A regional land and water authority surveys river banks, dykes and farmland. Its crews of two work from a van, often with only a small clearing and no runway. It is tendering for a battery-powered aircraft that takes off and lands vertically, flies long survey lines, and carries a stabilised camera that looks ahead and down. A separate survey camera must also fit, looking straight down.

The crew must unpack and assemble the aircraft by hand without tools, and pack it again after the day's flights. It flies in dry weather and lands on grass, gravel and tracks. Worn or broken parts must be replaceable at the authority's own workshop. The tender accepts an aircraft only on figures that can be shown on the ground or in an acceptance flight.

The maker builds small unmanned aircraft. It has assembly, bonding and electronics benches, and regular suppliers for machining, castings, sheet work, printing, plastics, foams, composites, textiles, springs and circuit boards.

| Need | Target or limit |
|---|---|
| Yearly volume | 400 aircraft |
| Survey payload | 1 kg, up to 70 wide × 110 long × 70 mm high, lens up to 45 mm |
| Supply to payload | 12 V, 1 A, and a shutter signal |
| Take-off mass with payload | at most 7 kg |
| Flight time, hovers included | 90 min |
| Mean electrical power in flight | at most 280 W |
| Cruising speed | 18 m/s |
| Battery voltage, to suit existing chargers | 22.2 V nominal |
| Span | at most 2.4 m |
| Longest packed piece | at most 1.2 m |
| Pull-up or gust with payload | 2.5 g |
| Hard landing with payload | 150 mm free drop, no lasting bend |
| Air temperature | 0 to 40 °C |

# The design

**Ninety minutes rules out hovering**

I start with energy. A six-cell pack of 19 Ah holds 22.2 × 19 = 422 Wh and weighs 2.1 kg, nearly a third of the permitted mass. Ninety minutes at 280 W takes 420 Wh, so there is nothing to spare.

A plain multirotor is the simplest answer. At 7 kg, four 381 mm propellers carry 17 N each, and momentum theory asks 135 W of each. At 50% overall efficiency that is 1,080 W, or 23 minutes. The aircraft must therefore fly on a wing and hover only at the ends.

Tilting rotors would save a motor. But each tilt joint would carry full thrust through every transition, and one propeller would have to suit both hover and cruise. I choose four fixed lift rotors on two booms and one pusher at the tail. The price is four idle propellers in the airstream and a fifth drive.

The wing spans 2,180 mm with a 258 mm chord, tapering to 220 outboard, about 0.53 m². A V-tail gives pitch and yaw with two surfaces and two servos.

**Foam, and what its weight does**

At 400 a year, moulded bead foam suits the large shapes: it gives the finished surface and takes glued inserts. The grade available to me weighs 0.15 g/cm³. Solid, the wing panels would weigh about 1.5 kg, so I make them shells with 3.5 mm walls, webs and ribs, each closed from below by a glued skin. The glue line runs through the tube centres, so tubes are laid in rather than threaded. The fuselage is split down the middle and hollowed too.

The tail is still heavy. The battery already reaches into the nose, so I leave the front of the nose solid as ballast. I estimate the balance point at 85.5 mm behind the leading edge, and 89.5 with the payload over its lens hole.

Piece by piece, I estimate 7.3 kg with cables and 8.3 kg with payload. The design mass of 6.1 kg holds only for foam about a quarter as dense. I use 8.3 kg, 81 N, for the loads.

**Wing joints that carry lift and current**

The wing parts at 128 and 429 mm from the middle. Carbon tubes of 12 and 10 mm slide in bonded sleeves, and sprung hooks hold the panels. At 2.5 g each wing outside the body lifts 0.44 × 2.5 × 81 = 89 N, 0.46 m from the joint: 41 N·m. The main joiner takes 65% by stiffness, and 27 N·m over 83 mm³ is about 320 MPa. That needs a tube with most fibres lengthwise.

Joint ribs, horns and collars are injection-moulded in PA6-GF30, as shallow cups that open away from the joint and so draw cleanly. Each root joint has a connector with a separate pair of 40 A contacts for each motor. Its socket floats 0.45 mm, so the tubes, not the contacts, align the wing.

**Getting yaw out of a soft wing**

Yaw in hover comes from rotor drag alone. Changing each rotor by 11 N gives 1.03 N·m. The same command twists the two booms in opposite senses and tilts their thrust against the turn. With an estimated 400 N·m/rad at each boom, that takes back 0.54 N·m, half the control.

A much stiffer wing would cost mass. Instead I wrap the root panels in cross-woven glass film and lean the rotor shafts 2° inward. The lean adds 4 × 11 × sin 2° × 0.342 m = 0.53 N·m. A grooved pin, 0.33 mm off centre in each front boom saddle, sets the angle. Saddles and motor seats are milled 6061-T6, since they need true bores and threads; the pusher mount is milled from the same alloy.

**Drives**

With payload the balance point lies 8 mm behind the middle of the lift rotors, so the rear pair carries most, 20.7 N each. At 0.0234 N·m per newton each needs 0.48 N·m, against 0.45 rated and 0.70 peak. That is 8% over the continuous rating, with 1.4 times the weight at peak. The overload is gone once the mass is down to 7 kg, where each needs 0.41. But full yaw adds 11 N, and 31.7 N asks 0.74 N·m, beyond the peak, so control could fail beside the crew. At 7 kg it asks 0.67, so no payload may fly above that mass. The 4% left rests on an estimated torque, so full yaw must first be tried on a tether. I estimate 63 A from the battery in this hover.

The pusher gives 0.0191 N·m/A. Its controller is limited to 52 A, so 1.0 N·m, because the propeller could overload the motor at standstill. An aileron of 0.021 m² and 55 mm mean chord needs about 0.07 N·m at 18 m/s with a hinge coefficient of 0.3; its servo is rated at 0.13. The ruddervators are smaller. The gimbal is bought complete: its 29 g camera and lens, 10 mm out of balance, would need 0.003 N·m against 0.015 rated.

**Payload, landing and cooling**

The payload lies on a plywood plate between two bulkheads. The wing tubes pass overhead, leave 79 mm below them and stand 112 mm apart, so a payload 110 long and 70 high goes in from above. The plate's strap slots stand 80 mm apart, and the cover has a 50 mm lens hole. Plywood suits this frame: laser-cut tabs locate it, and it glues well to foam.

The front legs are one bow of 5 mm 7075-T6. Clamped rigidly, it would force its bending into the mount, so it rocks on two rubber pads and its whole length is the spring. The drop brings 8.3 × 9.81 × 0.15 = 12 J, for which I estimate 430 N and 47 N·m a leg. Across a hole, 25 mm of width remains: 47,000 / (25 × 5² / 6) = 450 MPa, against a yield of 500. A flanged 5052 cross member takes the load into the foam body and the front bulkhead.

The pusher controller has its fins outside the belly. A small blower sends outside air over the radio, which I expect to stay within 30 K of ambient.

**Leads, assembly and service**

The lift motors' leads run through the wing and inside the booms. The nose's leads follow grooves in the body walls, and two hoses join the pitot mast to its sensor. Each lift motor has a 40 A fuse, the pusher 60 A and the pack 150 A, slow. The battery plug is the isolator.

The plywood frame is glued up first and laid between the fuselage halves. The collar follows, and then the avionics stack, which goes in, and comes out, through its own hatch. After that come the body's ribs and tail sockets. Wing, tail and nose latch on next, and battery, hatches and propellers come last. Motors, propellers and the plates that carry the controllers unscrew; a damaged foam panel is replaced whole. The fin skid, latches and hinges are glued in, so repair at the authority's own workshop is not yet shown: a trial must prove that they can be cut out and bonded afresh.

**Against the brief**

Take-off mass is missed: 8.3 kg against 7, and 7.1 even in the light foam. This is the main weakness, and a lighter foam is the first thing to pursue. Before release it must come down to about 0.037 g/cm³, and the motor seats and plywood frame must shed the last 0.1 kg; wing stiffness, balance and the foam's strength round the landing gear then have to be worked out afresh. That only just reaches 7 kg, so the first complete aircraft must be weighed. The model does not yet have the lighter foam, nor the lighter motor seats and plywood frame.

Flight time without survey payload is to be tested; I estimate that it is just met, with 220 W on the wing, 253 W in the mean with hovers, and 90% of the pack used. With 1 kg it is missed: about 65 minutes if a fifth of the charge is kept, at some 310 W mean. The 280 W limit is missed in that case too. At 7 kg the loaded aircraft is lighter than the empty one is now, so it should hold 253 W, or 265 W with the 12 W that the payload draws: 90 minutes on 94% of the pack. An acceptance flight must show both. Keeping a fifth leaves 76 minutes; which reserve counts is a question for the authority.

Payload room and battery voltage are met. So is the 12 V supply with its shutter signal: a 3 A step-down feeds the payload's 1 A and the gimbal's 0.4 A. The payload must not sit behind the lens hole, or the balance moves too far aft. The nose camera tilts from 25° above level to straight down, so its view ahead and down is met. Cruise at 18 m/s is to be tested; with payload I expect a stall near 14 m/s, which leaves a modest margin.

Landing on grass and gravel is not yet met. The pusher has no brake, and a blade that stops upright ends 196 − 190.5 = 5.5 mm above the ground, 150 mm behind the skid, so a stone or 2° of nose-up can break it. A 13-inch propeller would leave 31 mm. The model does not yet have it, and its pull, current and effect on flight time must be tried first.

Assembly without tools is met, provided that the propellers stay on for packing. Span is met at 2,180 mm of 2,400. The longest packed piece is the fuselage, 1,066 mm from battery tray to propeller stud, of 1,200: met. The 2.5 g pull-up depends on the tubes bought and is to be tested. So is the drop, with only 10% to yield. Cooling at 40 °C and the battery's capacity at 0 °C are also to be tested. If the cold takes more than 6% of the charge, the loaded 90 minutes are missed, and the pack must be warmed before take-off. The volume of 400 suits the moulds and laser-cut parts.

design.py (build123d, millimetres) builds the pieces and their assembly, and ends with product, the parts list, where each made piece names the folder of its shop programs. Its other words: bodies: what moves as one, the first standing still; joins: how the copies of a body hold; joints: a tree, each at 0 in the pose drawn; springs: their two ends; cables: drawn only; order: each copy with the way it comes from, and how far; show: about six seconds of the product at work; yearly: how many are made in a year; spec: the ratings, loads, sizes and flows of such a product; drives: what moves each axis; tools: tool points with their payload; balances: it walks, flies, swims or balances. Part 1 of 5:

FILE: design.py
"""Fixed-wing VTOL drone: a foam airframe with four lift rotors on two booms, a pusher, a V-tail and a gimbal nose.

x runs to the left wing tip, y aft from the tip of the plain nose, z up from the ground. Pieces of the airframe
stand in this frame, tail pieces in the frame of their hinge, and all others round their own origins.
"""

import math
from functools import cache

from build123d import *


# Fuselage and nose. Rows: y, half width, bottom, top, height of the widest line, fullness above and below it
LENGTH = 1140
COLLAR_Y = 179
BODY = [(170, 83, 107, 239, 165, 3, 3.6), (260, 86, 106, 248, 168, 3, 3.6), (350, 87, 106, 253, 172, 3, 3.6),
        (450, 87, 108, 255, 176, 3, 3.6), (560, 85, 115, 252, 182, 3, 3.6), (640, 79, 122, 247, 186, 3, 3.4),
        (720, 67, 130, 243, 189, 3, 3.2), (800, 55, 138, 238, 191, 3, 3.2), (880, 44, 146, 233, 192, 3, 3.2),
        (960, 37, 155, 229, 193, 3, 3.2), (1050, 31, 164, 225, 195, 3.3, 3.4), (1145, 28, 168, 223, 196, 4, 4)]
NOSE = [(-38, 3, 177, 183, 180, 2, 2), (-35, 13, 170, 189, 180, 2, 2), (-26, 27, 160, 195, 179, 2.1, 2.1),
        (-12, 39, 150, 202, 178, 2.2, 2.3), (6, 49, 143, 208, 177, 2.3, 2.5), (33, 61, 148, 217, 180, 2.5, 3),
        (78, 74, 154, 227, 182, 2.7, 3.6), (116, 79, 153, 233, 180, 2.9, 3.6), (134, 81, 144, 235, 176, 3, 3.6),
        (144, 82, 123, 236, 170, 3, 3.6), (156, 83, 110, 238, 166, 3, 3.6), (178, 83, 107, 240, 165, 3, 3.6),
        (210, 84, 107, 243, 166, 3, 3.6)]
FIN = [(3, 1000, 1051, 11), (11, 991, 1055, 13), (60, 959, 1055, 17), (120, 921, 1056, 22), (136, 907, 1058, 24),
       (147, 888, 1062, 26), (157, 874, 1069, 29), (168, 868, 1084, 32)]  # z, leading edge, trailing edge, thickness
FIN_RECESS, FIN_RECESS_DEEP = [(890, 125), (959, 125, 14), (1009, 16, 8), (970, 16)], 0.6  # y, z
FIN_ANTENNA_Y, ANTENNA_D, ANTENNA_L, ANTENNA_Z = 1020, 5, 195, 8
FIN_LINE = (3, 20, 150)  # width, bottom and top of the shallow line over the antenna
VENTS, VENT_Z = ((619, 12), (646, 15)), 177  # y, diameter
DIMPLE_Y, DIMPLE_Z, DIMPLE_D = 160, 174, 8

# Rooms in the fuselage
BAY_HALF, BAY_FLOOR, BAY_ROOF = 62, 121, 222
PAYLOAD_FRONT, PAYLOAD_REAR, PAYLOAD_HALF, PAYLOAD_FLOOR = 378, 538, 72, 124
AVIONICS_REAR, AVIONICS_HALF, AVIONICS_FLOOR = 636, 60, 130
CONE = [(625, 52, 137, 217, 186, 3, 3), (720, 49, 143, 218, 188, 3, 3), (800, 41, 151, 223, 190, 3, 3),
        (880, 32, 159, 221, 192, 3, 3), (960, 26, 167, 217, 193, 3, 3), (1050, 21, 171, 215, 195, 3.3, 3.3),
        (1145, 20, 174, 216, 196, 4, 4)]
WALL, THICK_WALL = 4, 7
POCKETS = [(197, 247, 100, 182), (289, 322, 100, 182), (326, 371, 100, 182), (193, 248, 121, 182), (288, 371, 121, 182), (247, 289, 140, 152), (193, 232, 181, 203),
           (193, 371, 202, 225), (193, 203, 224, 236), (231, 375, 186, 198), (382, 534, 128, 152), (382, 534, 158, 196), (545, 636, 140, 225), (562, 636, 100, 131),
           (640, 975, 100, 191), (640, 668, 201, 260), (667, 745, 201, 223), (744, 935, 201, 260), (974, 1120, 100, 174)]  # front, rear, bottom, top
THICK_POCKETS = [(170, 194, 100, 234), (382, 534, 100, 129)]  # behind the collar and the belly frame
SPINE_POCKET = (14, 934, LENGTH - 20)  # half width, front and rear, between the tail's sockets
FIN_CELLS, FIN_WALL = ((50, 985, 1013), (110, 948, 1013), (140, 925, 1013), (176, 925, 1013)), 4  # z, front, rear
GROOVE_Z, GROOVE_H, CABLE_COVER_Y = 192, 12, 240
CONE_ROD = ((58, 645, 196), (29, 975, 196))
CONE_ROD_D = 4
PLY, FIREWALL_T, SLOT_PLAY = 3, 4, 0.3
INSERT_D, INSERT_FLANGE = 4.5, (7, 0.8)
SIDE_PLATE_Z, TAB_Z, BULKHEAD_Z, DECK_TABS = 150, (160, 180), (115, PAYLOAD_FLOOR), (-28, 28)
PAYLOAD_PLATE_HALF, PAYLOAD_STRAP_X, PAYLOAD_STRAP_Y, PAYLOAD_SOCKET, PAYLOAD_SOCKET_AT = 50, 42, (422, 508), (12.4, 5.8, 7), (26, 213)
DECK_Z, DECK_REAR, DECK_HALF = 133, 632, 58
TAIL_FRAME_Z = 178
TAIL_FRAME = [(29, 985, 4), (24, 1122), (12, 1126), (12, LENGTH)]

# Hatches
LEDGE_Z, SEAM, SPIGOT, TONGUE = 229, 0.6, 5, (20, 9)  # tongue: half width, length
HATCH_SPLIT = 518
BATTERY_HATCH = [(57, 208, 28), (65, 320, 60), (56, 350, 60), (56, 440, 200), (65, 506, 8), (57, HATCH_SPLIT)]
AVIONICS_HATCH = [(57, HATCH_SPLIT + SEAM), (62, 528, 6), (52, 634, 18)]
HATCH_OPENING = [(54, 215, 18), (54, 500), (52, 560), (46, 628, 8)]
HATCH_SCREW_X, HATCH_SCREW_Y, HATCH_SCREW_Z = 40, 528, 234
RAIL_HALF, RAIL_W, RAIL_T = 68, 16, 1.5
BOLT_Y, BOLT_Z, BOLT_W, BOLT_L, BOLT_AXIS, BOLT_TRAVEL = 208, 236, 16, 28, 3.4, 4

# Collar between nose and body
COLLAR_BAND, COLLAR_CHEEK = 8, 12
COLLAR_WINDOW = (56, 120.5, 205)  # half width, bottom, top
PEGS = [(x * s, z) for x, z in ((67, 137), (56, 214)) for s in (1, -1)]
PEG_D, PEG_L, PEG_TIP, PEG_BOSS, PEG_SINK = 4, 10, 3, 7.6, 1
COLLAR_LATCH_Z = 168
NOSE_PLUG_X, NOSE_PLUG_Z = 23, 215
MAST_Y, MAST_Z, MAST_TOP, PITOT_Z, PITOT_Y = 187, 241, 270, 266, 165
PITOT_D, PITOT_WALL, PITOT_L = 3, 0.5, 19
STATIC_Y, DUCT_D, HOSE_D, SPIGOT_Y, SPIGOT_Z = 178, 2, 5, (189.5, 195.5), 226  # the spigots are for static and total pressure

# Belly
GEAR_Y, GEAR_Z, GEAR_T, GEAR_W, GEAR_FOOT_W = 256, 106, 5, 24, 16  # front edge, underside, sheet, widths
GEAR_FLAT, GEAR_KNEE_R, GEAR_KNEE, GEAR_SHIN, GEAR_LEG_R, GEAR_FOOT_R = 54, 25, 40, 4, 330, 3
GEAR_CHEEK, GEAR_TAPER, GEAR_BLEND = 3, (43, 52), 12  # between the legs each edge stands out so far, to make up for the holes
GEAR_SCREWS, GEAR_HOLE, GEAR_STANDOFF = (-35, 0, 35), 5, 12
GEAR_PAD_X, GEAR_PAD, GEAR_WASHER, GEAR_PLAY = 46, (8, 24, 2), (10, 4), 0.5  # the rubber over and under the bow, and its room in the foam
GEAR_MIDDLE, BLOCK_Z = GEAR_Y + GEAR_W / 2, GEAR_Z + GEAR_T + GEAR_PAD[2]
GIRDER_X, BENT_T, BENT_R = 58, 1.5, 1.5  # inner face of the gear block's girders; sheet and radius of bent aluminium
BLOCK_HALF, FLANGE_X, BLOCK_RIB = GEAR_W / 2 + BENT_R + BENT_T, 56, 6  # over the block's flanges, their reach, and the foam beside them
GIRDER_FRONT, GIRDER_TOP, GIRDER_TAB = (205, 129), 138, (130, 140)  # y and height of its front end; z of its tab
BELLY_Y, BELLY_W, BELLY_L, BELLY_BORDER, BELLY_LEDGE, BELLY_T = 462, 132, 124, 10, 9, 1.5
LENS_HOLE_D, LENS_HOLE_Y = 50, 466
RADAR_Y, RADAR = 552, (22, 13, 12)
KEEL = Location((0, 596, 118.5), (5.7, 0, 0))  # the flat strip of belly that carries the pusher controller
KEEL_W, KEEL_L, KEEL_RIM, SHEET = 34, 285, 3, 1
KEEL_ESC_Y, KEEL_WINDOW, KEEL_LAND = 46, 15, 9  # half width of the frame's windows, and top of the foam over the frame
KEEL_SCREW_X, KEEL_SCREW_Y, KEEL_BAR = 10, (5, 106, 193, 280), 12  # each pair of screws has a bar of the frame
KEEL_SCREWS = [(x, y) for y in KEEL_SCREW_Y for x in (-KEEL_SCREW_X, KEEL_SCREW_X)]
GNSS = Location((0, 706, 243.5), (-3, 0, 0))
GNSS_D, GNSS_RIM, GNSS_DEEP, GNSS_WALL = 62, 7, 15, 1.5

# Wing
SPAN = 2180
WING_Y, WING_Z, CHORD, TIP_CHORD = 348, 210, 258, 220
INCIDENCE, THICKNESS, CAMBER, TIP_RISE = 2.9, 0.12, 0.03, 0.0043
EDGE = 3  # trailing edges are blunt, so that the beads fill them
ROOT_X, OUTER_X, AILERON_END = 128, 429, 826
TIP = [(427, 348, 1), (700, 348, 1), (960, 348, 1), (1005, 350, 1), (1035, 357, 0.96), (1055, 371, 0.88), (1070, 393, 0.76),
       (1080, 425, 0.6), (1087, 475, 0.38), (SPAN / 2, 535, 0.14)]  # x, leading edge, share of the thickness
STUB = [(126, 0, 0, 0, 0), (116, 0, 0, 0, 0), (104, 1, 1, 1, 1), (95, 6, 6, 4, 7), (89, 14, 13, 7, 17), (85, 25, 20, 9, 30),
        (77, 34, 30, 13, 42), (60, 38, 34, 22, 46), (45, 38, 34, 24, 46)]  # x, growth forward, aft, above and below
SPARS = ((389, 212, 12, 900), (514, 209, 10, 845))  # y, z, diameter, reach
SLEEVE_WALL, JOINER_X, TIP_SPAR_X = 1, 320, 320.5
SLEEVE_SHORT = 0.5  # a sleeve ends this far behind each joint, so that only the ribs meet
SPAR_LINE_D, SPAR_LINE_DEEP = 4, 0.4
GROUND = 0.1  # carbon tubes are ground this much under size
HINGE_Y, HINGE_Z, AILERON_HINGES, AILERON_TENON = 539, 206.3, (132, 251, 371), 42
AILERON_CORNER = (52, 30)  # chord at the horn and span of a corner that is cut back, so that the raised aileron stays 10 from the rear rotor
DUCT_Y, DUCT_Z, DUCT_W, DUCT_H = 457, 211.5, 36, 14
CELLS, CELL_WALL = ((358, 379), (399, 430), (434, 480), (484, 505)), 3.5  # front, rear
CELL_SPANS = ((CELLS[0][0] - 0.5, CELLS[0][1] + 0.5), (CELLS[1][0] - 0.5, CELLS[-1][1] + 0.5))
AFT_CELL = (524, 564)  # only between fuselage and boom
ROOT_SPANS = (*CELL_SPANS, (AFT_CELL[0] - 0.5, AFT_CELL[1] + 0.5))
# Each panel is closed from below by a skin of the same foam, glued on over the tubes
PARTING = [(300, WING_Z), (WING_Y + 3, WING_Z), *(spar[:2] for spar in SPARS), (HINGE_Y, HINGE_Z), (WING_Y + CHORD, 197), (680, 195)]  # y, z
ROOT_SKIN, TIP_SKIN = ((321, 578), 556), (1055, 522)  # x and rear edge inboard of the boom, then rear edge; outer end and rear edge
FOAM_RIB, SPAR_WEB, ROOT_RIBS, TIP_RIBS = 4, 7, (235, 324, 370), (560, 680, 800, 920)
FILM_T, FILM_END = 0.15, (332, 319)  # the reinforcing film round each root panel, and where it ends above and below
SERVO_LEAD_X, SERVO_LEAD_Z = 385, 202.2
LATCH_Y = (420, 492)
FAIRING = [(353, 12, 203, 210, 206, 2, 2), (362, 23, 195, 210, 204, 2.5, 3), (385, 27, 191, 208, 202, 3, 4), (500, 26, 191, 206, 200, 3, 4),
           (560, 21, 191, 203, 199, 3, 4), (596, 12, 194, 200, 198, 2.5, 3)]

# Moulded ribs, horns and latches
GAP, WEB, BAND, PROUD, DRAFT = 0.1, 1.6, 1.1, 0.4, math.tan(math.radians(1))
RIB_W, HORN_W, HORN_GAP, HORN_WEB, FLAP_GAP = 11, 14, 0.7, 2.7, 0.8
HORN_HUB, FUNNEL = 5.2, (1, 2.5)  # depth of the slot for the servo's arm; its flare at the hub, and at the tip, where it takes up 10 degrees
RIB_WINDOWS, JOINT_WINDOW, OUTER_WINDOW = ((359, 378), (401, 412)), (526, 560), (430, 482)
RIB_PAD = (12, 8, 1.4)  # length, width and height of the pad over the main spar
SERVO_RIB = [(6, 340), (14, 460, 400), (14, 560), (7, 575), (7, 615)]  # depth, y
TIP_RIB = [(5, 340), (9, 460, 400), (9, 526)]
SERVO_BOX = (523, 571, 31)  # front, rear, depth
LATCH_W, LATCH_L, LATCH_T, LATCH_DEEP, LATCH_R, BARB = 6, 22, 1.6, 4.5, 4.6, 1.3
LATCH_STROKE = BARB + 0.5
LATCH_SHOULDER, LATCH_STOP, ARM_PLAY = 11, 3, 0.1
HOOK_PLAY, HOOK_L, HOOK_TIP_W = 0.4, 6.2, 3.6  # the hook's ramp rises at 18 degrees
# 3.2 N/mm: the spring holds the latch on its stop with 4 N, and the button frees it at 7 N
SPRING_X, SPRING_D, SPRING_WIRE, SPRING_COILS, SPRING_FREE, SPRING_FITTED = -7.5, 4, 0.5, 4, 7.3, 2 * (LATCH_R - LATCH_T)
WELL_WALL, PILOT_D = 1.8, 1.8  # of the wells in which plugs and servos lie
PLUG_FACE, PLUG_SEAT, PLUG_SHELL, PLUG_BOSS = 3.25, 4.25, 6, 10.8  # mated D-sub flanges stand 6.5 apart
# D-sub shells B and E to IEC 60807: screw pitch, width of the socket's nose, width of the rear shell
WING_PLUG, NOSE_PLUG = (47.04, 38.4, 41.3), (24.99, 16.3, 19.3)
PLUG_NOSE_H, PLUG_REAR_H, PLUG_FLANGE, PLUG_BACK, PLUG_CUP = 7.9, 10.7, (3, 6.2), 9, 16  # the flange's reach past its screws, and its half height
# Each half is screwed down by two bushes that fit its screws. A plug's are swaged tight, and a socket floats on its own, so that it finds its plug
BUSH_D, BUSH_BORE, BUSH_RIM, PLUG_FLOAT, PLUG_ROOM, PLUG_LEAD_IN = 3, 2.3, (5, 0.5), 0.45, 0.6, (0.6, 0.35)  # room all round in the rib; chamfers of socket and plug
PLUG_FLOOR, PLUG_HEAD = PLUG_SEAT + BUSH_RIM[1] + GAP / 2, PLUG_FACE - BUSH_RIM[1] - GAP / 2

# Tail: X along the hinge, Y aft, Z square to the panel
TAIL_AT, DIHEDRAL, SWEEP = (48, 1084, 208), 37, 5
TAIL_SPAN, TAIL_NOSE, TAIL_END, TAIL_NOSE_SLOPE, TAIL_END_SLOPE, TAIL_THICKNESS = 347, -147, 51, 0.26, 0.072, 0.11
TAIL_TIP = [(-2, 0, 1), (150, 0, 1), (311, 0, 1), (328, 2, 0.97), (338, 9, 0.85), (344, 24, 0.62), (TAIL_SPAN, 55, 0.3)]  # span, set-back, share
TAIL_SPAR_Y, TAIL_SPAR_D, TAIL_SPAR_L, TAIL_SLEEVE_L, TAIL_STUB_HOLE = -46, 6, 280, 56, 48
TAIL_LATCH_Y, TAIL_PEG_Y = -84, -118
TAIL_CELLS = ((-130.5, -52.5), (-39.5, -26))  # front and rear at the root
TAIL_SKIN, TAIL_RIBS = (332, -22), (110, 210)  # outer end and rear edge of the lower skin
RUDDER_END, RUDDER_HINGES, RUDDER_TENON = 276, (88, 170, 252), 27
SOCKET_EDGE = 9
SOCKET = [(4, -155), (15, -100, 80), (17, 20, 40), (9, 60)]  # depth, y
TAIL_STUB = [(-2, 0, 0), (-9, 2, 0), (-16, 9, 0), (-23, 20, 3), (-32, 28, 9), (-42, 30, 12)]  # span, growth forward and below

# Servo, round the point where its axis meets the joint face
SERVO_L, SERVO_W, SERVO_AXIS, SERVO_TOP, SERVO_CASE, SERVO_BOTTOM = 22.8, 12, 6, -1.5, -5.5, -28
SERVO_EAR, SERVO_EAR_T, SERVO_HOLES, SERVO_BOSS = -12, 2.5, (-8.6, 19.2), 7.5
SPLINE_D, SPLINE_TOP, ARM_D, ARM_L, ARM_TOP = 4.8, 3.3, 7.2, 16, 5.3
PIN_D, PIN_FRONT, PIN_REAR = 3, 20, 17  # hinge shanks

# Booms and rotors
BOOM_X, BOOM_Z, BOOM_D, BOOM_LENGTH, BOOM_FRONT = 347, 190, 20, 755, 52
# The front left and rear right rotors turn anticlockwise, so a yaw command twists the wing against itself: 11 N a rotor gives 1.03 N m of torque, and
# the twist takes back 0.54 (400 N m/rad at each boom, from both spars and the film). The shafts lean inward, and their thrust adds 0.53
CANT = 2
SEAT_W, SEAT_L, SEAT_H, SEAT_CHAMFER, SEAT_DECK, SEAT_POCKET = 42, 71, 22, (9, 7), 2, (31, 67)
ROTOR_Y = (BOOM_FRONT + SEAT_L / 2, BOOM_FRONT + BOOM_LENGTH - SEAT_L / 2)
CUFF_D, CUFF_L, LUG_W, LUG_Z, SLIT, PINCH_Y, PINCH_Z = 25, 20, 12, -16.5, 2, (7, 15.5), -13.2
CUFF_PAD = (7, 13)  # width and height of the flat for the screws that clock a seat
DOWEL_D, DOWEL_L, DOWEL_RIDGES = 3, 8, 3.15  # the grooved pin that clocks a boom
DOWEL_X = round((BOOM_D - 1) / 2 * math.sin(math.radians(CANT)), 2)
COVER_SCREWS = [(x, y) for x in (-18.2, 18.2) for y in (-24, 24)]
COVER_T, COVER_GROOVES = 1.5, (7, 4.5, 52, 2, 0.8)  # count, pitch, length, width, depth
COVER_THREAD, MOTOR_BASE_T, STUD_L = 6, 4, 21
SEAT_HOLE, MOUNT_HOLE = 12, 10  # under the motors' shafts
BOOM_TUBE = BOOM_LENGTH - 2 * SEAT_L - 2
LEAD_SLOT = (-29, 14, 6)  # y, length, width
# A strap's ears meet its saddle when it has closed 0.2 on the tube, so its screws take their full 1 N m
CLAMP_W, CLAMP_SCREW_X, CLAMP_GAP, CLAMP_EAR, STRAP_L, STRAP_T, STRAP_BAND, TOWER_W = 40, 16.5, 0.1, 9.5, 9, 4, 2.4, 18
TOWER_H = (31, 26)  # of the front and rear saddle; each leaves 3 of foam over it
LEAD_IN, BOOM_PLAY = 0.5, 0.05
MOTOR_HOLES = [(12.5 * math.cos(a), 12.5 * math.sin(a)) for a in map(math.radians, (45, 135, 225, 315))]  # M3 on a circle of 25
LIFT_MOTOR = dict(bell=56, height=22, base=44, tab=10, stator=50, stack=6, slots=24, poles=28, bearing=(4, 9, 4))
PUSHER_MOTOR = dict(bell=42, height=39, base=36, tab=14, stator=35, stack=20, slots=12, poles=14, bearing=(5, 11, 5))
PROP_D, PROP_SCREW_X, LIFT_HUB, PUSHER_HUB, ADAPTER_H = 381, 6, 6, 10, 7
LIFT_BLADE = [(8, 15, 0, 4.6), (20, 16, 4, 4), (34, 25, 15, 3.4), (50, 38, 22, 3), (70, 35, 17, 2.6), (110, 28, 11, 2.2),
              (150, 20, 8, 1.7), (180, 13, 7, 1.2), (PROP_D / 2, 8, 6, 0.9)]  # radius, chord, pitch angle, thickness
PUSHER_BLADE = [(7, 13, 10, 6.5), (22, 14, 36, 6), (45, 24, 41, 4.6), (75, 31, 29, 3.6), (110, 28, 21, 2.8), (150, 19, 15, 2),
                (180, 11, 13, 1.3), (PROP_D / 2, 6, 12, 0.9)]
ROTOR_ANGLES = {"front left": 34, "front right": 16, "rear left": 23, "rear right": 14}
PUSHER_Z, PUSHER_ANGLE = 196, 57
MOUNT_W, MOUNT_R, MOUNT_L, MOUNT_WALL, MOUNT_SCREW, MOUNT_POCKET = 46, 5, 9, 3, 18, 38
MOUNT_CORNER, PHASE_NOTCH = 13.5, (20, 15)  # the notch for the leads: their distance from the axis, its width

# Gimbal
GIMBAL_Y, GIMBAL_Z, NOSE_PLATE_Z, NOSE_PLATE_T, GIMBAL_SCREW = 78, 109, 160, 1, 26
CAMERA_PITCH, LENS_Y = 22, -39
YAW_ARM_Z = 27  # the yaw arm's underside, over the camera's axes: the camera's corner passes under it at full roll
NOSE_PLATE = [(22, 26, 10), (50, 52, 25), (58, 146, 3)]
NOSE_SOLID, NOSE_TUNNEL = 143, 11  # the nose is solid foam back to here, which balances the tail; height of the tunnel for the gimbal's plate and leads
GIMBAL_LEAD_Y, GIMBAL_LEAD_Z = NOSE_SOLID + 4.5, NOSE_PLATE_Z + NOSE_TUNNEL - 3

# Battery, boards and avionics
BATTERY, BATTERY_Y, STRAP_Y = (102, 128, 77), 216, (229, 267)  # it reaches into the nose; the aircraft balances 85.5 behind the leading edge, and 89.5 with full payload over the lens hole
BATTERY_FRONT, BATTERY_REAR = BATTERY_Y - BATTERY[1] / 2, BATTERY_Y + BATTERY[1] / 2
STRAP_W, WEBBING = 20, 1.2
TRAY_REAR, TRAY_T, TRAY_TONGUE, TRAY_LIP = 328, 2, (48, 190), (30, 14)  # tongue: half width, root; lip: half width, height
STOP_W, STOP_L, STOP_H, STOP_SCREW, STOP_SLOT = 40, 22, 16, 12, 9
POWER_PLUG, QS8, QS8_PINS, QS8_L = (-20, 209), (26, 16), (-6.25, 6.25), (28, 21)  # x and z of its rear end; section; contacts; lengths of plug and socket
AIRSPEED_Y, AIRSPEED_Z = 268, 165
POSTS = [(x, y) for x in (-40, 40) for y in (554, 622)]
STACK_Y, STACK_W, STACK_L, BOARD_T, SPACER_H, POST_H, POST_STUD = 588, 90, 80, 1.6, 5, (8, 30, 40), 6
SHELF_WAIST, TEE_BARREL = (33, 28), 4.2  # half width and half length of the shelves beside the board's plugs
BOARD_Z = DECK_Z + PLY + POST_H[0]
SHELF_Z = (BOARD_Z + BOARD_T + POST_H[1], BOARD_Z + BOARD_T + PLY + sum(POST_H[1:]))
TERMINAL_W, TERMINAL_H, TERMINAL_X, TERMINAL_ROW = 8.2, 10.8, 12, 3.9
AUTOPILOT, RADIO, REGULATOR, AIRSPEED, PAD_T, RADIO_Y = (44, 62, 15), (56, 56, 10), (18, 44, 9), (18, 20, 8), 2, 578
# A blower draws in outside air through the front vent on the right, and a duct leads it across the radio's fins: 0.55 l/s keeps the radio within 30 K of the air
BLOWER, BLOWER_X, BLOWER_EYE, BLOWER_OUTLET, RADIO_FINS = (40, 40, 10), 70, 24, 28, 6
BLOWER_Y, BLOWER_TOP = AVIONICS_REAR - BLOWER[0] / 2, VENT_Z + BLOWER[1] / 2
AIR_WALL, AIR_PLAY, AIR_SPIGOT, AIR_RUN, AIR_SCREW = 1, 0.25, 3, (213, 221.5), (-31, 622)  # the duct: its run under the ledge, and its screw in the radio's shelf
NOZZLE_X, NOZZLE_Y, NOZZLE_Z = (33.5, 40.5), (562, 605), (232, 238.5)
LIFT_ESC, PUSHER_ESC, LIFT_ESC_Y = (28, 44, 9), (29, 68, 9), 6
STOP_Y = BATTERY_REAR + PAD_T
XT60_PITCH = 7.2
MOTOR_PLUGS = {"front left": (40, 4.5), "rear left": (40, 21.5), "front right": (-40, 4.5), "rear right": (-40, 21.5), "pusher": (40, -12.5)}
BOARD_PADS = {"battery": ((-37, -22), (-37, -11)), "regulator": ((20, -28), (23.96, -28)), "radio": ((38, -24.5),), "nose": ((20, 8),), "payload": ((20, 20),),
              "autopilot": ((14, -28),), "blower": ((-24, 35),), **{name: ((x, y + XT60_PITCH / 2), (x, y - XT60_PITCH / 2)) for name, (x, y) in MOTOR_PLUGS.items()}}  # plus, minus
BATTERY_HOLE = 4.5
POWER_PINS = [(6.86 * k, 0, 3.6) for k in (-2, -1, 1, 2)]  # x, y, diameter; the insert of a D-sub 9W4
SIGNAL_PINS = [*((2.77 * k, 1.42, 1) for k in (-1, 0, 1)), *((1.385 * k, -1.42, 1) for k in (-1, 1))]
NOSE_PINS = [*((2.77 * k, 1.42, 1) for k in range(-2, 3)), *((1.385 * k, -1.42, 1) for k in (-3, -1, 1, 3))]
M2_CLEAR, M3_CLEAR, CLINCH_D, WASHER_T = 2.4, 3.4, 4.2, 0.8

SIDES = (1, -1)  # left, right
CUT = Mode.SUBTRACT


# ---------------------------------------------------------------- shapes that several pieces use

def block(x0, x1, y0, y1, z0, z1):
    return Solid.make_box(abs(x1 - x0), abs(y1 - y0), abs(z1 - z0), Plane((min(x0, x1), min(y0, y1), min(z0, z1))))


def rod(a, b, d):
    way = Vector(b) - Vector(a)
    return Solid.make_cylinder(d / 2, way.length, Plane(a, z_dir=way))


def pin(a, b, d):
    """A moulded peg or boss of diameter d at a, with draft toward b."""
    way = Vector(b) - Vector(a)
    return cone(a, b, d, d - 2 * DRAFT * way.length)


def cone(a, b, d, end):
    way = Vector(b) - Vector(a)
    return Solid.make_cone(d / 2, end / 2, way.length, Plane(a, z_dir=way))


def outline(corners, both=False):
    """A face through corners (x, y) or (x, y, radius); both: they are one half, mirrored about x = 0."""
    if both:
        corners = [*corners, *((-c[0], *c[1:]) for c in corners[::-1])]
    if sum(a[0] * b[1] - a[1] * b[0] for a, b in zip(corners, [*corners[1:], corners[0]])) < 0:
        corners = corners[::-1]
    with BuildSketch() as sketch:
        Polygon(*[c[:2] for c in corners], align=None)
        for corner in corners:
            if len(corner) > 2:
                fillet(sketch.vertices().sort_by_distance(corner[:2])[0], corner[2])
    return sketch.sketch.face()


def grown(face, by):
    return Face(face.outer_wire().offset_2d(by))


def slab(face, z0, z1):
    return Solid.extrude(Pos(0, 0, z0) * face, (0, 0, z1 - z0))


def along_y(face, y0, y1):
    """An outline in x and z, drawn out from y0 to y1."""
    return Solid.extrude(Plane.XZ.offset(-y0) * face, (0, y1 - y0, 0))


def along_x(face, x0, x1):
    """An outline in y and z, drawn out from x0 to x1."""
    return Solid.extrude(Plane.YZ.offset(x0) * face, (x1 - x0, 0, 0))


def room(half, low, high, r, top_r=None):
    return outline([(half, low, r), (half, high, top_r) if top_r else (half, high)], both=True)


def mirrored(part, about=Plane.YZ):
    with BuildPart() as other:
        add(part.mirror(about))
    return other.part


def faired(rows, count, sizes=4):
    """Rows at even steps, on curves that pass through the given ones and never overshoot them."""
    pairs = list(zip(rows, rows[1:]))
    steps = [math.hypot(b[0] - a[0], max(abs(v - u) for u, v in zip(a[1:sizes], b[1:sizes]))) for a, b in pairs]
    rates = [[(v - u) / h for u, v in zip(a, b)] for (a, b), h in zip(pairs, steps)]
    slopes = [rates[0], *([2 * p * q / (p + q) if p * q > 0 else 0 for p, q in zip(a, b)] for a, b in zip(rates, rates[1:])), rates[-1]]
    out = []
    for i in range(count):
        s, k = i * sum(steps) / (count - 1), 0
        while k < len(steps) - 1 and s > steps[k]:
            s, k = s - steps[k], k + 1
        t, h = s / steps[k], steps[k]
        out.append([(1 + 2 * t) * (1 - t) ** 2 * a + t * (1 - t) ** 2 * h * p + t * t * (3 - 2 * t) * b + t * t * (t - 1) * h * q
                    for a, b, p, q in zip(rows[k], rows[k + 1], slopes[k], slopes[k + 1])])
    return out


def hoop(y, half, low, high, mid, above, below, inset=0):
    """A section of the fuselage: a full oval across y."""
    points = []
    for k in range(32):
        c, s = -math.cos(k * math.pi / 16), -math.sin(k * math.pi / 16)
        n, height = (above, high - mid) if s > 0 else (below, mid - low)
        r = (abs(c) ** n + abs(s) ** n) ** (-1 / n)
        points.append(Vector(r * c * (half - inset), y, mid + r * s * (height - inset)))
    return Wire([Edge.make_spline(points, periodic=True, parameters=list(range(33)))])


def hull(rows, count, inset=0):
    return Solid.make_loft([hoop(*row, inset) for row in faired(rows, count)])


def station(y):
    """The fuselage's row at y."""
    return [y, *min(faired(BODY, 976), key=lambda row: abs(row[0] - y))[1:]]


@cache
def body_skin(inset=0):
    return hull(BODY, 21, inset)


@cache
def nose_skin():
    return hull(NOSE, 40)


def half_thickness(u, thick, edge=EDGE):
    """Of a NACA four-digit section with a blunt trailing edge, at the share u of its chord."""
    return 5 * thick * (0.2969 * u ** 0.5 - 0.126 * u - 0.3516 * u ** 2 + 0.2843 * u ** 3 - 0.1036 * u ** 4) + edge / 2 * u


def aerofoil(x, nose, tail, above, below, mean=lambda y: 0, inset=0, end=1, edge=EDGE):
    """A section across x from y = nose to tail, about the line mean(y); above and below are its thickness on each side."""
    def point(a):
        y = nose + a * a * (tail - nose)
        return Vector(x, y, mean(y) - math.copysign(half_thickness(a * a, above if a < 0 else below, edge), a))

    points = []
    for k in range(-12, 13):
        a = math.sqrt(end - inset / (tail - nose)) * k / 12
        way = (point(a + 0.001) - point(a - 0.001)).normalized()
        points.append(point(a) + Vector(0, -way.Z, way.Y) * inset)
    return Wire([Edge.make_spline(points, parameters=list(range(25))), Edge.make_line(points[-1], points[0])])


def chord_at(x):
    return CHORD - max(x - OUTER_X, 0) * (CHORD - TIP_CHORD) / (SPAN / 2 - OUTER_X)


def mean_line(y, x=0):
    u = min(max((y - WING_Y) / chord_at(x), 0), 1)
    return WING_Z - (y - WING_Y) * math.tan(math.radians(INCIDENCE)) + 4 * CAMBER * chord_at(x) * u * (1 - u) + TIP_RISE * max(x - OUTER_X, 0)


def wing_half(y, x=0):
    return half_thickness((y - WING_Y) / chord_at(x), THICKNESS * chord_at(x))


def wing_section(x, inset=0, end=1):
    return aerofoil(x, WING_Y, WING_Y + CHORD, THICKNESS * CHORD, THICKNESS * CHORD, mean_line, inset, end)


def tail_edges(s):
    return TAIL_NOSE + TAIL_NOSE_SLOPE * s, TAIL_END + TAIL_END_SLOPE * s


def tail_half(y, s):
    nose, tail = tail_edges(s)
    return half_thickness((y + s * math.tan(math.radians(SWEEP)) - nose) / (tail - nose), TAIL_THICKNESS * (tail - nose))


def skewed(shape):
    """Turns what is drawn square to the tail's joint face into the frame of its hinge."""
    return shape.rotate(Axis.Z, -SWEEP)


def tail_section(s, inset=0, end=1, like=None, edge=EDGE):
    """The tail's section at span s; like: the section of that span, slid along the hinge to s."""
    like = s if like is None else like
    nose, tail = (y + (s - like) * math.tan(math.radians(SWEEP)) for y in tail_edges(like))
    return skewed(aerofoil(s, nose, tail, *[TAIL_THICKNESS * (tail - nose)] * 2, inset=inset, end=end, edge=edge))


def socket_section(s, inset=0, end=1):
    return tail_section(s, inset, end, like=0, edge=SOCKET_EDGE)


def cup_outside(section, way, depth):
    """A rib, collar or horn is a cup that caps the foam: its web lies at the joint face, and it opens toward way."""
    return Solid.make_loft([section(way * GAP, -PROUD), section(way * depth, DRAFT * depth - PROUD)], ruled=True)


def cup_inside(section, way, depth, end, web=WEB):
    depth += 1
    return Solid.make_loft([section(way * web, BAND, end), section(way * depth, BAND - DRAFT * (depth - web) * 0.7, end)], ruled=True)


def rim_limit(rim, way):
    """All that lies between the joint face and a cup's rim, which is given as rows of depth and y."""
    return slab(outline([(-way * 5, rim[0][1]), *((way * r[0], *r[1:]) for r in rim), (-way * 5, rim[-1][1] + 0.5)]), -100, 300)


def seat_for(limit, inside, cells):
    """What a rib takes from the foam. The foam reaches into its cup as tenons, between the cells."""
    return limit.cut(inside.cut(*(block(-60, 60, front, rear, -100, 300) for front, rear in cells)))


def flap_section(x, r, chord, drop, inset=0, end=1):
    """A control surface across its hinge: a round nose of radius r and two flat faces that meet at its trailing edge."""
    half, r = r + (EDGE / 2 - r) * end - inset, r - inset
    ends = [Vector(x, chord * end - inset, drop * end + way * half) for way in (1, -1)]
    angles = [math.atan2(p.Z, p.Y) + way * math.acos(r / math.hypot(p.Y, p.Z)) for p, way in zip(ends, (1, -1))]
    top, bottom = (Vector(x, r * math.cos(a), r * math.sin(a)) for a in angles)
    return Wire([Edge.make_three_point_arc(top, (x, -r, 0), bottom), Edge.make_line(bottom, ends[1]),
                 Edge.make_line(ends[1], ends[0]), Edge.make_line(ends[0], top)])


def aileron_section(x, inset=0, end=1):
    tail = WING_Y + chord_at(OUTER_X + x)
    return flap_section(x, wing_half(HINGE_Y, OUTER_X + x), tail - HINGE_Y, mean_line(tail, OUTER_X + x) - HINGE_Z, inset, end)


def rudder_section(x, inset=0, end=1):
    return flap_section(x, tail_half(0, x), tail_edges(x)[1] - x * math.tan(math.radians(SWEEP)), 0, inset, end)


def cove(r0, r1, length):
    """The room for a control surface, in the frame of its hinge."""
    def section(x):
        r = r0 + (r1 - r0) * x / length + FLAP_GAP
        half = [(10, 2), (0, 2), (-1, 0.28)]
        return Wire.make_polygon([(x, y * r, way * z * r) for way in (1, -1) for y, z in half[::way]])
    return Solid.make_loft([section(-10), section(length + FLAP_GAP)], ruled=True)


def hinge_grooves(places, way):
    """Open grooves in which the hinges' shanks are glued."""
    r = PIN_D / 2 + 0.05
    return [block(x - r, x + r, -PIN_FRONT - 0.2, PIN_REAR + 0.2, -way * r, way * 20) for x in places]


# ---------------------------------------------------------------- where things stand

def tail_frame(side):
    """Z is the upper face of the left panel and the lower face of the right one."""
    c, s = math.cos(math.radians(DIHEDRAL)), math.sin(math.radians(DIHEDRAL))
    return Plane((side * TAIL_AT[0], *TAIL_AT[1:]), (side * c, 0, s), (-s, 0, side * c)).location * Rot(0, 0, SWEEP)


def aileron_frame(side):
    return Pos(side * OUTER_X, HINGE_Y, HINGE_Z)


def wing_latch(x, y, way):
    """A latch on the upper face at the joint x, which hooks toward way."""
    return Plane((x, y, mean_line(y) + wing_half(y)), (way, 0, 0), (0, 0, 1)).location


def collar_latch(side):
    return Plane((side * station(COLLAR_Y)[1], COLLAR_Y, COLLAR_LATCH_Z), (0, 1, 0), (side, 0, 0)).location


def tail_latch(way=-1):
    at = (0, TAIL_LATCH_Y, way * tail_half(TAIL_LATCH_Y, 0))
    return Rot(0, 0, -SWEEP) * Plane(at, (-1, 0, 0), (0, 0, way)).location


def wing_plug(x, way):
    """Half of a connector at the joint x, Z toward its mate."""
    return Plane((x, DUCT_Y, DUCT_Z), (0, 1, 0), (way, 0, 0)).location


def nose_plug(side, way):
    return Plane((side * NOSE_PLUG_X, COLLAR_Y, NOSE_PLUG_Z), (1, 0, 0), (0, way, 0)).location


def wing_servo(side):
    """In the frame of the aileron's hinge. The servo's case lies aft, along the wing's mean line."""
    return Plane((0, 0, 0), (0, CHORD + WING_Y - HINGE_Y, mean_line(CHORD + WING_Y) - HINGE_Z), (side, 0, 0)).location


COLLAR_PEGS = [Plane((x, COLLAR_Y, z), z_dir=(0, 1, 0)).location for x, z in PEGS]
TAIL_PEG = Plane((TAIL_PEG_Y * math.tan(math.radians(SWEEP)), TAIL_PEG_Y, 0), z_dir=(-1, 0, 0)).location
TAIL_SERVO = Plane((0, 0, 0), (0, -1, 0), (1, 0, 0)).location
TAIL_ARM = TAIL_SERVO * Rot(0, 0, 180)


def latch_stop(at):
    """A pad under the rib's band, against which the spring holds the latch's shoulder."""
    w = LATCH_SHOULDER / 2
    return at * slab(outline([(0, -w - 0.7), (0, w + 0.7), (-WEB - 3, w), (-WEB - 3, -w)]), -LATCH_STOP, 3)


def latch_seat(at):
    """What a latch needs of its own rib: a window for the hook, a slot for its foot, a notch for its button."""
    w, foot = LATCH_W / 2 + 0.3, -LATCH_DEEP - 2 * LATCH_R
    notch = slab(outline([(-4, -w), (-4, w), (-20, w + 0.6), (-20, -w - 0.6)]), -3.5, 4)
    return [at * s for s in (block(-3, 1, -w, w, -LATCH_DEEP - LATCH_T - LATCH_STROKE, -LATCH_STOP), notch,
                             block(-3, 1, -LATCH_W / 2 - 0.05, LATCH_W / 2 + 0.05, foot - 0.05, foot + LATCH_T + 0.05))]


def latch_catch(at):
    return at * block(-1, 3, -LATCH_W / 2 - 0.7, LATCH_W / 2 + 0.7, -LATCH_DEEP - LATCH_T - LATCH_STROKE, -LATCH_DEEP + GAP)


def latch_room(at, rim):
    """What a latch needs of the foam; rim: how far the rib's band reaches."""
    w = LATCH_W / 2 + 1
    return [at * block(-LATCH_L - LATCH_R - 1, 0, -w, w, -LATCH_DEEP - 2 * LATCH_R - 1, -LATCH_DEEP + 1), at * block(-rim + 0.5, 0.5, -LATCH_SHOULDER / 2 - 0.6, LATCH_SHOULDER / 2 + 0.6, -LATCH_DEEP - 2 * LATCH_R - 4, 5)]


def catch_room(at):
    return at * block(-1, WEB + HOOK_PLAY + HOOK_L + 1.5, -LATCH_W / 2 - 1.5, LATCH_W / 2 + 1.5, -LATCH_DEEP - 5, 5)


def peg(at):
    """It stands on the joint face along Z, and its point finds a hole that is 2 aside."""
    neck = PEG_L - PEG_TIP
    return [at * pin((0, 0, -1), (0, 0, neck), PEG_D), at * cone((0, 0, neck), (0, 0, PEG_L), PEG_D - 2 * DRAFT * (neck + 1), 1.4)]


def peg_boss(at):
    return at * pin((0, 0, 1), (0, 0, 3.5), PEG_BOSS)


def peg_sink(at):
    return at * cone((0, 0, -1), (0, 0, PEG_SINK + GAP), PEG_D + 2 * (PEG_SINK + 2 * GAP + 1), PEG_D + 2 * GAP)


def peg_hole(at):
    return [peg_sink(at), at * rod((0, 0, 0), (0, 0, 5), PEG_D + 2 * GAP)]


def well(x0, x1, half, floor, top, r=1.5):
    """A drafted prism on a floor from x0 to x1, which widens toward the joint face."""
    def section(z):
        more = DRAFT * (z - floor)
        return Pos((x0 + x1) / 2, 0, z) * room((x1 - x0) / 2 + more, -half - more, half + more, r + more, r + more).outer_wire()
    return Solid.make_loft([section(floor), section(top)], ruled=True)


def plug_well(at, plug):
    """A connector goes in from the joint face, and is screwed to the floor of this well."""
    half = plug[0] / 2 + PLUG_FLANGE[0] + PLUG_ROOM
    return at * well(-half, half, PLUG_FLANGE[1] + PLUG_ROOM, -PLUG_FLOOR, 1)


def plug_bosses(at, plug):
    half = plug[0] / 2 + PLUG_FLANGE[0] + PLUG_ROOM + WELL_WALL
    return [at * well(-half, half, PLUG_FLANGE[1] + PLUG_ROOM + WELL_WALL, -PLUG_FLOOR - WELL_WALL, -1, 1.5 + WELL_WALL),
            *(at * pin((x, 0, -PLUG_FLOOR - 1), (x, 0, -PLUG_BOSS), 5.4) for x in (-plug[0] / 2, plug[0] / 2))]


def plug_holes(at, plug):
    half, high = plug[2] / 2 + PLUG_ROOM, PLUG_REAR_H / 2 + PLUG_ROOM
    return [plug_well(at, plug), at * slab(room(half, -high, high, 2, 2), -PLUG_BOSS - 1, 1 - PLUG_FLOOR),
            *(at * rod((x, 0, 1 - PLUG_FLOOR), (x, 0, -PLUG_BOSS - 1), PILOT_D) for x in (-plug[0] / 2, plug[0] / 2))]


def servo_bosses(at):
    """A servo goes in from the joint face, and its ears lie on the floor of a well."""
    return [at * pin((x, 0, SERVO_EAR - 1), (x, 0, SERVO_EAR - SERVO_BOSS), 5.4) for x in SERVO_HOLES]


def servo_holes(at):
    deep = SERVO_BOSS + 1
    window = well(-SERVO_AXIS - 0.25, SERVO_L - SERVO_AXIS + 0.25, SERVO_W / 2 + 0.25, -0.5, deep, 0.5)
    return [at * Pos(0, 0, SERVO_EAR) * Rot(180, 0, 0) * hole for hole in (window, *(rod((x, 0, -0.5), (x, 0, deep), PILOT_D) for x in SERVO_HOLES))]


def spar_holes(x0, x1, wall, play):
    return [rod((x0, y, z), (x1, y, z), d + 2 * wall + play) for y, z, d, _ in SPARS]


def duct(x0, x1):
    return along_x(Pos(DUCT_Y, DUCT_Z) * room(DUCT_W / 2, -DUCT_H / 2, DUCT_H / 2, 5, 5), x0, x1)


def cell(front, rear, x0, x1, taper):
    """A hollow along the span, which narrows from x0 to x1 so that its core draws out."""
    def section(x, less):
        ends = (front + less, rear - less)
        top = [(y, mean_line(y) + wing_half(y) - CELL_WALL - less, 2) for y in ends]
        bottom = [(y, mean_line(y, x) - wing_half(y, x) + CELL_WALL + less / 2, 2) for y in ends[::-1]]
        return Plane.YZ.offset(x) * outline(top + bottom).outer_wire()
    return Solid.make_loft([section(x0, 0), section(x1, taper)], ruled=True)


def rib_windows(*more):
    return [cell(front, rear, -3, 3, 0) for front, rear in (*RIB_WINDOWS, *more)]


# ---------------------------------------------------------------- ribs, collar and horns, moulded in glass-filled nylon

def joint_rib_inside(way):
    return cup_inside(wing_section, way, RIB_W, 0.97)


def rib_pad(way):
    length, width, height = RIB_PAD
    y = SPARS[0][0]
    top = mean_line(y) + wing_half(y) + PROUD

    def section(x, less):
        return Wire.make_polygon([(x, y + end * (length / 2 - back - less), z) for end in (1, -1) for back, z in ((0, top - 1.2), (2, top + height - less))[::end]])
    return Solid.make_loft([section(way * GAP, 0), section(way * width, DRAFT * width)], ruled=True)


def make_joint_rib(way):
    """Caps one side of a wing root joint; each hand also serves on the other side of the fuselage."""
    own, other = LATCH_Y[::way]
    with BuildPart() as rib:
        add(cup_outside(wing_section, way, RIB_W))
        add(rib_pad(way))
        add(joint_rib_inside(way).cut(latch_stop(wing_latch(0, own, -way))), mode=CUT)
        add(plug_bosses(wing_plug(0, -way), WING_PLUG))
        add([*plug_holes(wing_plug(0, -way), WING_PLUG), *spar_holes(-3, 3, SLEEVE_WALL, 0.1), *rib_windows(JOINT_WINDOW)], mode=CUT)
        add([*latch_seat(wing_latch(0, own, -way)), latch_catch(wing_latch(0, other, way))], mode=CUT)
    return rib.part


def make_left_joint_rib():
    return make_joint_rib(1)


def make_right_joint_rib():
    return make_joint_rib(-1)


def servo_box(x0, x1, front, rear, inset, lean):
    """The servo's housing in the outer rib: it follows the wing's faces in front and stands above them behind."""
    def section(x, less):
        ends = [(y, mean_line(HINGE_Y) - (y - HINGE_Y) * 0.13, 10.1 - (y - HINGE_Y) * 0.06 - less) for y in (front + less, rear - less)]
        return Wire.make_polygon([(x, y, z + way * half) for way in (1, -1) for y, z, half in ends[::way]])
    return Solid.make_loft([section(x0, inset), section(x1, inset + lean * abs(x1 - x0))], ruled=True)


def wing_servo_well():
    return servo_box(1, SERVO_EAR, SERVO_BOX[0] - 1, SERVO_BOX[1], WELL_WALL - 0.2, DRAFT * 0.6)

@cache
def make_left_servo_rib():
    front, rear, depth = SERVO_BOX
    servo = Pos(0, HINGE_Y, HINGE_Z) * wing_servo(1)
    with BuildPart() as rib:
        add(cup_outside(wing_section, -1, 16))
        add(rim_limit(SERVO_RIB, -1), mode=Mode.INTERSECT)
        add(servo_box(-GAP, -depth, front, rear, -0.2, DRAFT * 0.6))
        ahead = cup_inside(wing_section, -1, 16, 0.97) & slab(outline([(0, 300), (0, front - 1.2), (-20, front - 0.9), (-20, 300)]), 150, 250)
        add(ahead.cut(*(latch_stop(wing_latch(0, y, 1)) for y in LATCH_Y)), mode=CUT)
        add(cup_inside(wing_section, -1, 16, 0.97) & block(0, -20, rear + 0.1, 650, 150, 250), mode=CUT)
        add([wing_servo_well(), servo_box(SERVO_EAR - WELL_WALL, -depth - 1, front - 6, rear, WELL_WALL, -DRAFT * 0.6)], mode=CUT)
        add(servo_bosses(servo))
        add([*servo_holes(servo), *spar_holes(-3, 3, SLEEVE_WALL, 0.1), *rib_windows(OUTER_WINDOW)], mode=CUT)
        for y in LATCH_Y:
            add(latch_seat(wing_latch(0, y, 1)), mode=CUT)
    return rib.part


def make_right_servo_rib():
    return mirrored(make_left_servo_rib())


@cache
def make_left_tip_rib():
    with BuildPart() as rib:
        add(cup_outside(wing_section, 1, RIB_W))
        add(rim_limit(TIP_RIB, 1), mode=Mode.INTERSECT)
        add(joint_rib_inside(1), mode=CUT)
        add([*spar_holes(-3, 3, 0, 0.1), *rib_windows(OUTER_WINDOW), *(latch_catch(wing_latch(0, y, 1)) for y in LATCH_Y)], mode=CUT)
    return rib.part


def make_right_tip_rib():
    return mirrored(make_left_tip_rib())


def arm_outline(play=0):
    with BuildSketch() as sketch:
        Circle(ARM_D / 2 + play)
        Polygon((0, -2.6 - play), (ARM_L, -1.6 - play), (ARM_L, 1.6 + play), (0, 2.6 + play), align=None)
        with Locations((ARM_L, 0)):
            Circle(1.6 + play)
    return sketch.sketch.face()


def arm_funnel(at):
    """The mouth of a horn's slot, which leads the servo's arm in as the panel is pushed home."""
    def shank(z, hub, tip):
        return Wire.make_polygon([(0, -2.6 - hub, z), (ARM_L, -1.6 - tip, z), (ARM_L, 1.6 + tip, z), (0, 2.6 + hub, z)])

    mouth, throat = HORN_GAP - 0.5, SPLINE_TOP - GAP
    hub, tip = (ARM_PLAY + flare * (throat - mouth) / (throat - HORN_GAP) for flare in FUNNEL)
    with BuildPart() as funnel:
        add(Solid.make_loft([shank(mouth, hub, tip - 0.1), shank(throat, ARM_PLAY, ARM_PLAY - 0.05)], ruled=True))
        add([cone((0, 0, mouth), (0, 0, throat), ARM_D + 2 * hub, ARM_D + 2 * ARM_PLAY), cone((ARM_L, 0, mouth), (ARM_L, 0, throat), 3.2 + 2 * tip, 3.2 + 2 * ARM_PLAY)])
    return at * funnel.part


def arm_slot(at):
    return at * slab(arm_outline(ARM_PLAY), -1, HORN_HUB + 1.5)


def horn_inside(section, end):
    """The web is deeper round the servo's arm."""
    inside = cup_inside(lambda x, inset, end: Pos(x - HORN_W) * section(HORN_W, inset, end), 1, HORN_W, end, HORN_WEB)
    return inside.cut(slab(outline([(-2, -20), (HORN_HUB, -20), (HORN_HUB, ARM_L + 4.5), (-2, ARM_L + 8)]), -20, 20))


@cache
def make_left_aileron_horn():
    with BuildPart() as horn:
        add(cup_outside(aileron_section, 1, HORN_W))
        split(bisect_by=Plane.YZ.offset(HORN_GAP))
        add(slab(outline([(0, AILERON_CORNER[0]), (2 * HORN_W, AILERON_CORNER[0] - 2 * HORN_W * DRAFT), (2 * HORN_W, 80), (0, 80)]), -20, 20), mode=CUT)
        add(horn_inside(aileron_section, 0.77), mode=CUT)
        add(arm_slot(wing_servo(1)), mode=CUT)
        add(arm_funnel(wing_servo(1)), mode=CUT)
    return horn.part


def make_right_aileron_horn():
    return mirrored(make_left_aileron_horn())


def rudder_horn_section(x, inset=0, end=1):
    """The root of the horn follows the tail's joint face."""
    return skewed(Pos(0, x * math.tan(math.radians(SWEEP))) * rudder_section(x, inset, end))


def make_rudder_horn():
    with BuildPart() as horn:
        add(cup_outside(rudder_horn_section, 1, HORN_W))
        split(bisect_by=Plane.YZ.rotated((0, 0, -SWEEP)).offset(HORN_GAP))
        add(horn_inside(rudder_horn_section, 0.86), mode=CUT)
        add(arm_slot(TAIL_ARM), mode=CUT)
        add(arm_funnel(TAIL_ARM), mode=CUT)
    return horn.part


TAIL_RIB = [(RIB_W, -160), (RIB_W, -8)]


def tail_rib_inside():
    return cup_inside(lambda s, inset, end: tail_section(s, inset, end, like=RIB_W), 1, RIB_W, 0.9)


@cache
def make_left_tail_rib():
    with BuildPart() as rib:
        add(cup_outside(tail_section, 1, RIB_W + 1))
        add(skewed(rim_limit(TAIL_RIB, 1)), mode=Mode.INTERSECT)
        add(tail_rib_inside().cut(latch_stop(tail_latch())), mode=CUT)
        add(peg(TAIL_PEG))
        add([rod((-9, TAIL_SPAR_Y, 0), (3, TAIL_SPAR_Y, 0), TAIL_SPAR_D + 0.1), *latch_seat(tail_latch())], mode=CUT)
    return rib.part


def make_right_tail_rib():
    return mirrored(make_left_tail_rib(), Plane.XY)


def tail_servo_well(wall=0, half=SERVO_W / 2 + 0.4):
    return TAIL_SERVO * well(SERVO_HOLES[0] - 2.7 - wall, SERVO_HOLES[1] + 2.7 + wall, half, SERVO_EAR - 3 * wall, 4)


def socket_inside():
    return cup_inside(socket_section, -1, 18, 0.995).cut(tail_servo_well(WELL_WALL, 20))


def make_tail_socket():
    lean = math.tan(math.radians(SWEEP))
    with BuildPart() as socket:
        add(cup_outside(socket_section, -1, 18))
        add(skewed(rim_limit(SOCKET, -1)), mode=Mode.INTERSECT)
        add([socket_inside(), tail_servo_well()], mode=CUT)
        add([*servo_bosses(TAIL_SERVO), peg_boss(TAIL_PEG)])
        add([*servo_holes(TAIL_SERVO), *peg_hole(TAIL_PEG)], mode=CUT)
        add(rod((TAIL_SPAR_Y * lean - 3, TAIL_SPAR_Y, 0), (TAIL_SPAR_Y * lean + 1, TAIL_SPAR_Y, 0), TAIL_SPAR_D + 2 * SLEEVE_WALL + 0.1), mode=CUT)
        add([latch_catch(tail_latch(way)) for way in (1, -1)], mode=CUT)
    return socket.part


def collar_section(offset, inset=0, end=1):
    """The collar's outside is that of the body behind it, and narrows to the nose."""
    return hoop(COLLAR_Y + offset, *station(COLLAR_Y + COLLAR_CHEEK + min(offset, 0) * 1.6)[1:], inset)


def collar_inside(way):
    rim = station(COLLAR_Y + COLLAR_CHEEK * way)[1:]
    return cup_inside(lambda offset, inset, end: hoop(COLLAR_Y + offset, *rim, inset), way, COLLAR_CHEEK, 1)


def collar_limit(way):
    """The band is wider at the two cheeks."""
    rim = [(-5, 90), (COLLAR_BAND, 90), (COLLAR_BAND, 135), (COLLAR_CHEEK, 152), (COLLAR_CHEEK, 200), (COLLAR_BAND, 218), (COLLAR_BAND, 260), (-5, 260)]
    return along_x(outline([(COLLAR_Y + way * y, z) for y, z in rim]), -100, 100)


def make_collar(way):
    with BuildPart() as collar:
        add(cup_outside(collar_section, way, COLLAR_CHEEK + 1))
        add(collar_limit(way), mode=Mode.INTERSECT)
        add(collar_inside(way) if way > 0 else collar_inside(way).cut(*(latch_stop(collar_latch(side)) for side in SIDES)), mode=CUT)
        add(along_y(room(*COLLAR_WINDOW, 4, 6), COLLAR_Y - 3, COLLAR_Y + 3), mode=CUT)
        for side in (1, -1):
            add(plug_bosses(nose_plug(side, -way), NOSE_PLUG))
            add(plug_holes(nose_plug(side, -way), NOSE_PLUG), mode=CUT)
            add(latch_catch(collar_latch(side)) if way > 0 else latch_seat(collar_latch(side)), mode=CUT)
        if way > 0:
            add([peg_boss(at) for at in COLLAR_PEGS])
            add([hole for at in COLLAR_PEGS for hole in peg_hole(at)], mode=CUT)
        else:
            add([part for at in COLLAR_PEGS for part in peg(at)])
    return collar.part


def make_body_collar():
    return make_collar(1)


def make_nose_collar():
    return make_collar(-1)


def make_latch():
    """Hook and shoulder tie the webs of two ribs together, and a coil spring between the hairpin's legs lifts them. All but the button is"""
    top, foot, hook = -LATCH_DEEP, -LATCH_DEEP - 2 * LATCH_R, WEB + HOOK_PLAY
    tip = hook + HOOK_L
    with BuildPart() as latch:
        with BuildSketch(Plane.XZ):
            with BuildLine():
                upper = Polyline((-LATCH_L, top), (-8.3, top), (-8.3, 1.5), (-7.3, 2.5), (-5.7, 2.5), (-4.7, 1.5), (-4.7, top),
                                 (hook, top), (hook, top + BARB), (hook + 0.7, top + BARB), (tip, top - 0.5), (tip, top - LATCH_T), (-LATCH_L, top - LATCH_T))
                lower = Polyline((-LATCH_L, foot + LATCH_T), (-0.3, foot + LATCH_T), (-0.3, foot), (-WEB, foot), (-WEB, foot - 2.5),
                                 (-WEB - LATCH_T, foot - 2.5), (SPRING_X - SPRING_D / 2, foot), (-LATCH_L, foot))
                ThreePointArc(upper @ 1, (-LATCH_L - LATCH_R + LATCH_T, top - LATCH_R), lower @ 0)
                ThreePointArc(lower @ 1, (-LATCH_L - LATCH_R, top - LATCH_R), upper @ 0)
            make_face()
        extrude(amount=LATCH_W / 2, both=True, taper=0.6)
        with BuildSketch(Plane.XZ):
            with Locations((-WEB - GAP, -LATCH_STOP)):
                Rectangle(2.8, 3, align=(Align.MAX, Align.MAX))
        extrude(amount=LATCH_SHOULDER / 2, both=True, taper=0.6)
        for side in SIDES:  # the hook narrows to its tip, and so finds its window
            add(slab(outline([(hook + 1, side * LATCH_W / 2), (tip + 0.1, side * HOOK_TIP_W / 2), (tip + 0.1, side * LATCH_W)]), foot, 0), mode=CUT)
        for z, way in ((top - LATCH_T, -1), (foot + LATCH_T, 1)):  # the spring's seats
            add(cone((SPRING_X, 0, z - way * 0.2), (SPRING_X, 0, z + way * 0.8), SPRING_D - 2 * SPRING_WIRE - 0.1, 2.2))
    return latch.part


def make_latch_spring():
    return tube(SPRING_D, SPRING_WIRE, SPRING_FITTED)



def wing_stub():
    """The fillet between fuselage and wing."""
    thick = THICKNESS * CHORD
    return Solid.make_loft([aerofoil(x, WING_Y - fore, WING_Y + CHORD + aft, thick + above, thick + below, mean_line)
                            for x, fore, aft, above, below in faired(STUB, 14, 5)])


def tail_stub():
    sections = []
    for s, fore, below in faired(TAIL_STUB, 8):
        nose, tail = (y + s * math.tan(math.radians(SWEEP)) for y in tail_edges(0))
        thick = TAIL_THICKNESS * (tail - nose)
        sections.append(skewed(aerofoil(s, nose - fore, tail, thick, thick + below, edge=SOCKET_EDGE)))
    return tail_frame(1) * Solid.make_loft(sections)


def fin_skin(inset=0):
    upright = Plane((0, 0, 0), (0, 0, 1), (-1, 0, 0)).location
    return Solid.make_loft([upright * aerofoil(z, nose, tail, thick, thick, inset=inset, edge=6) for z, nose, tail, thick in faired(FIN, 16, 3)])


def fin():
    width, low, high = FIN_LINE
    marks = (outline(FIN_RECESS), Pos(FIN_ANTENNA_Y) * room(width / 2, low, high, 1, 1))
    return fin_skin().cut(*(along_x(mark, -20, 20).cut(fin_skin(FIN_RECESS_DEEP)) for mark in marks))


def fin_cell():
    """Ahead of the antenna, and up into the tail cone."""
    def section(z, front, rear):
        _, nose, tail, thick = min(faired(FIN, 200, 3), key=lambda row: abs(row[0] - z))
        half = [min(half_thickness((y - nose) / (tail - nose), thick, 6), 12) - FIN_WALL for y in (front, rear)]
        return Wire.make_polygon([(-1, front, z), (half[0], front, z), (half[1], rear, z), (-1, rear, z)])
    return Solid.make_loft([section(*row) for row in FIN_CELLS], ruled=True)


def hatch_recess():
    return outline([*BATTERY_HATCH, *AVIONICS_HATCH[1:]], both=True)


def belly_prism(less=0):
    return slab(Pos(0, BELLY_Y) * room(BELLY_W / 2 - less, less - BELLY_L / 2, BELLY_L / 2 - less, 4, 4), 95, 135)


def bulkhead_outline(low):
    """The section of the payload bay, with a keel that stands in a slot of the floor."""
    return outline([(50, low, 4), (PAYLOAD_HALF, low + 13, 8), (PAYLOAD_HALF, BAY_ROOF)], both=True)


def lands():
    """Foam that stays standing in the pockets: a floor over the keel's frame, and a seat for the blower."""
    return [KEEL * block(-2, 100, -KEEL_RIM - 2 * WALL, KEEL_L + KEEL_RIM + 2 * WALL, -10, KEEL_LAND),
            block(BLOWER_X, 100, AVIONICS_REAR - BLOWER[0], AVIONICS_REAR + 1, BLOWER_TOP - BLOWER[1], BLOWER_TOP)]


def pockets(wall, rows, *standing):
    return (body_skin(wall) & Part().fuse(*(block(-1, 100, *row) for row in rows)).cut(*standing)).solids()
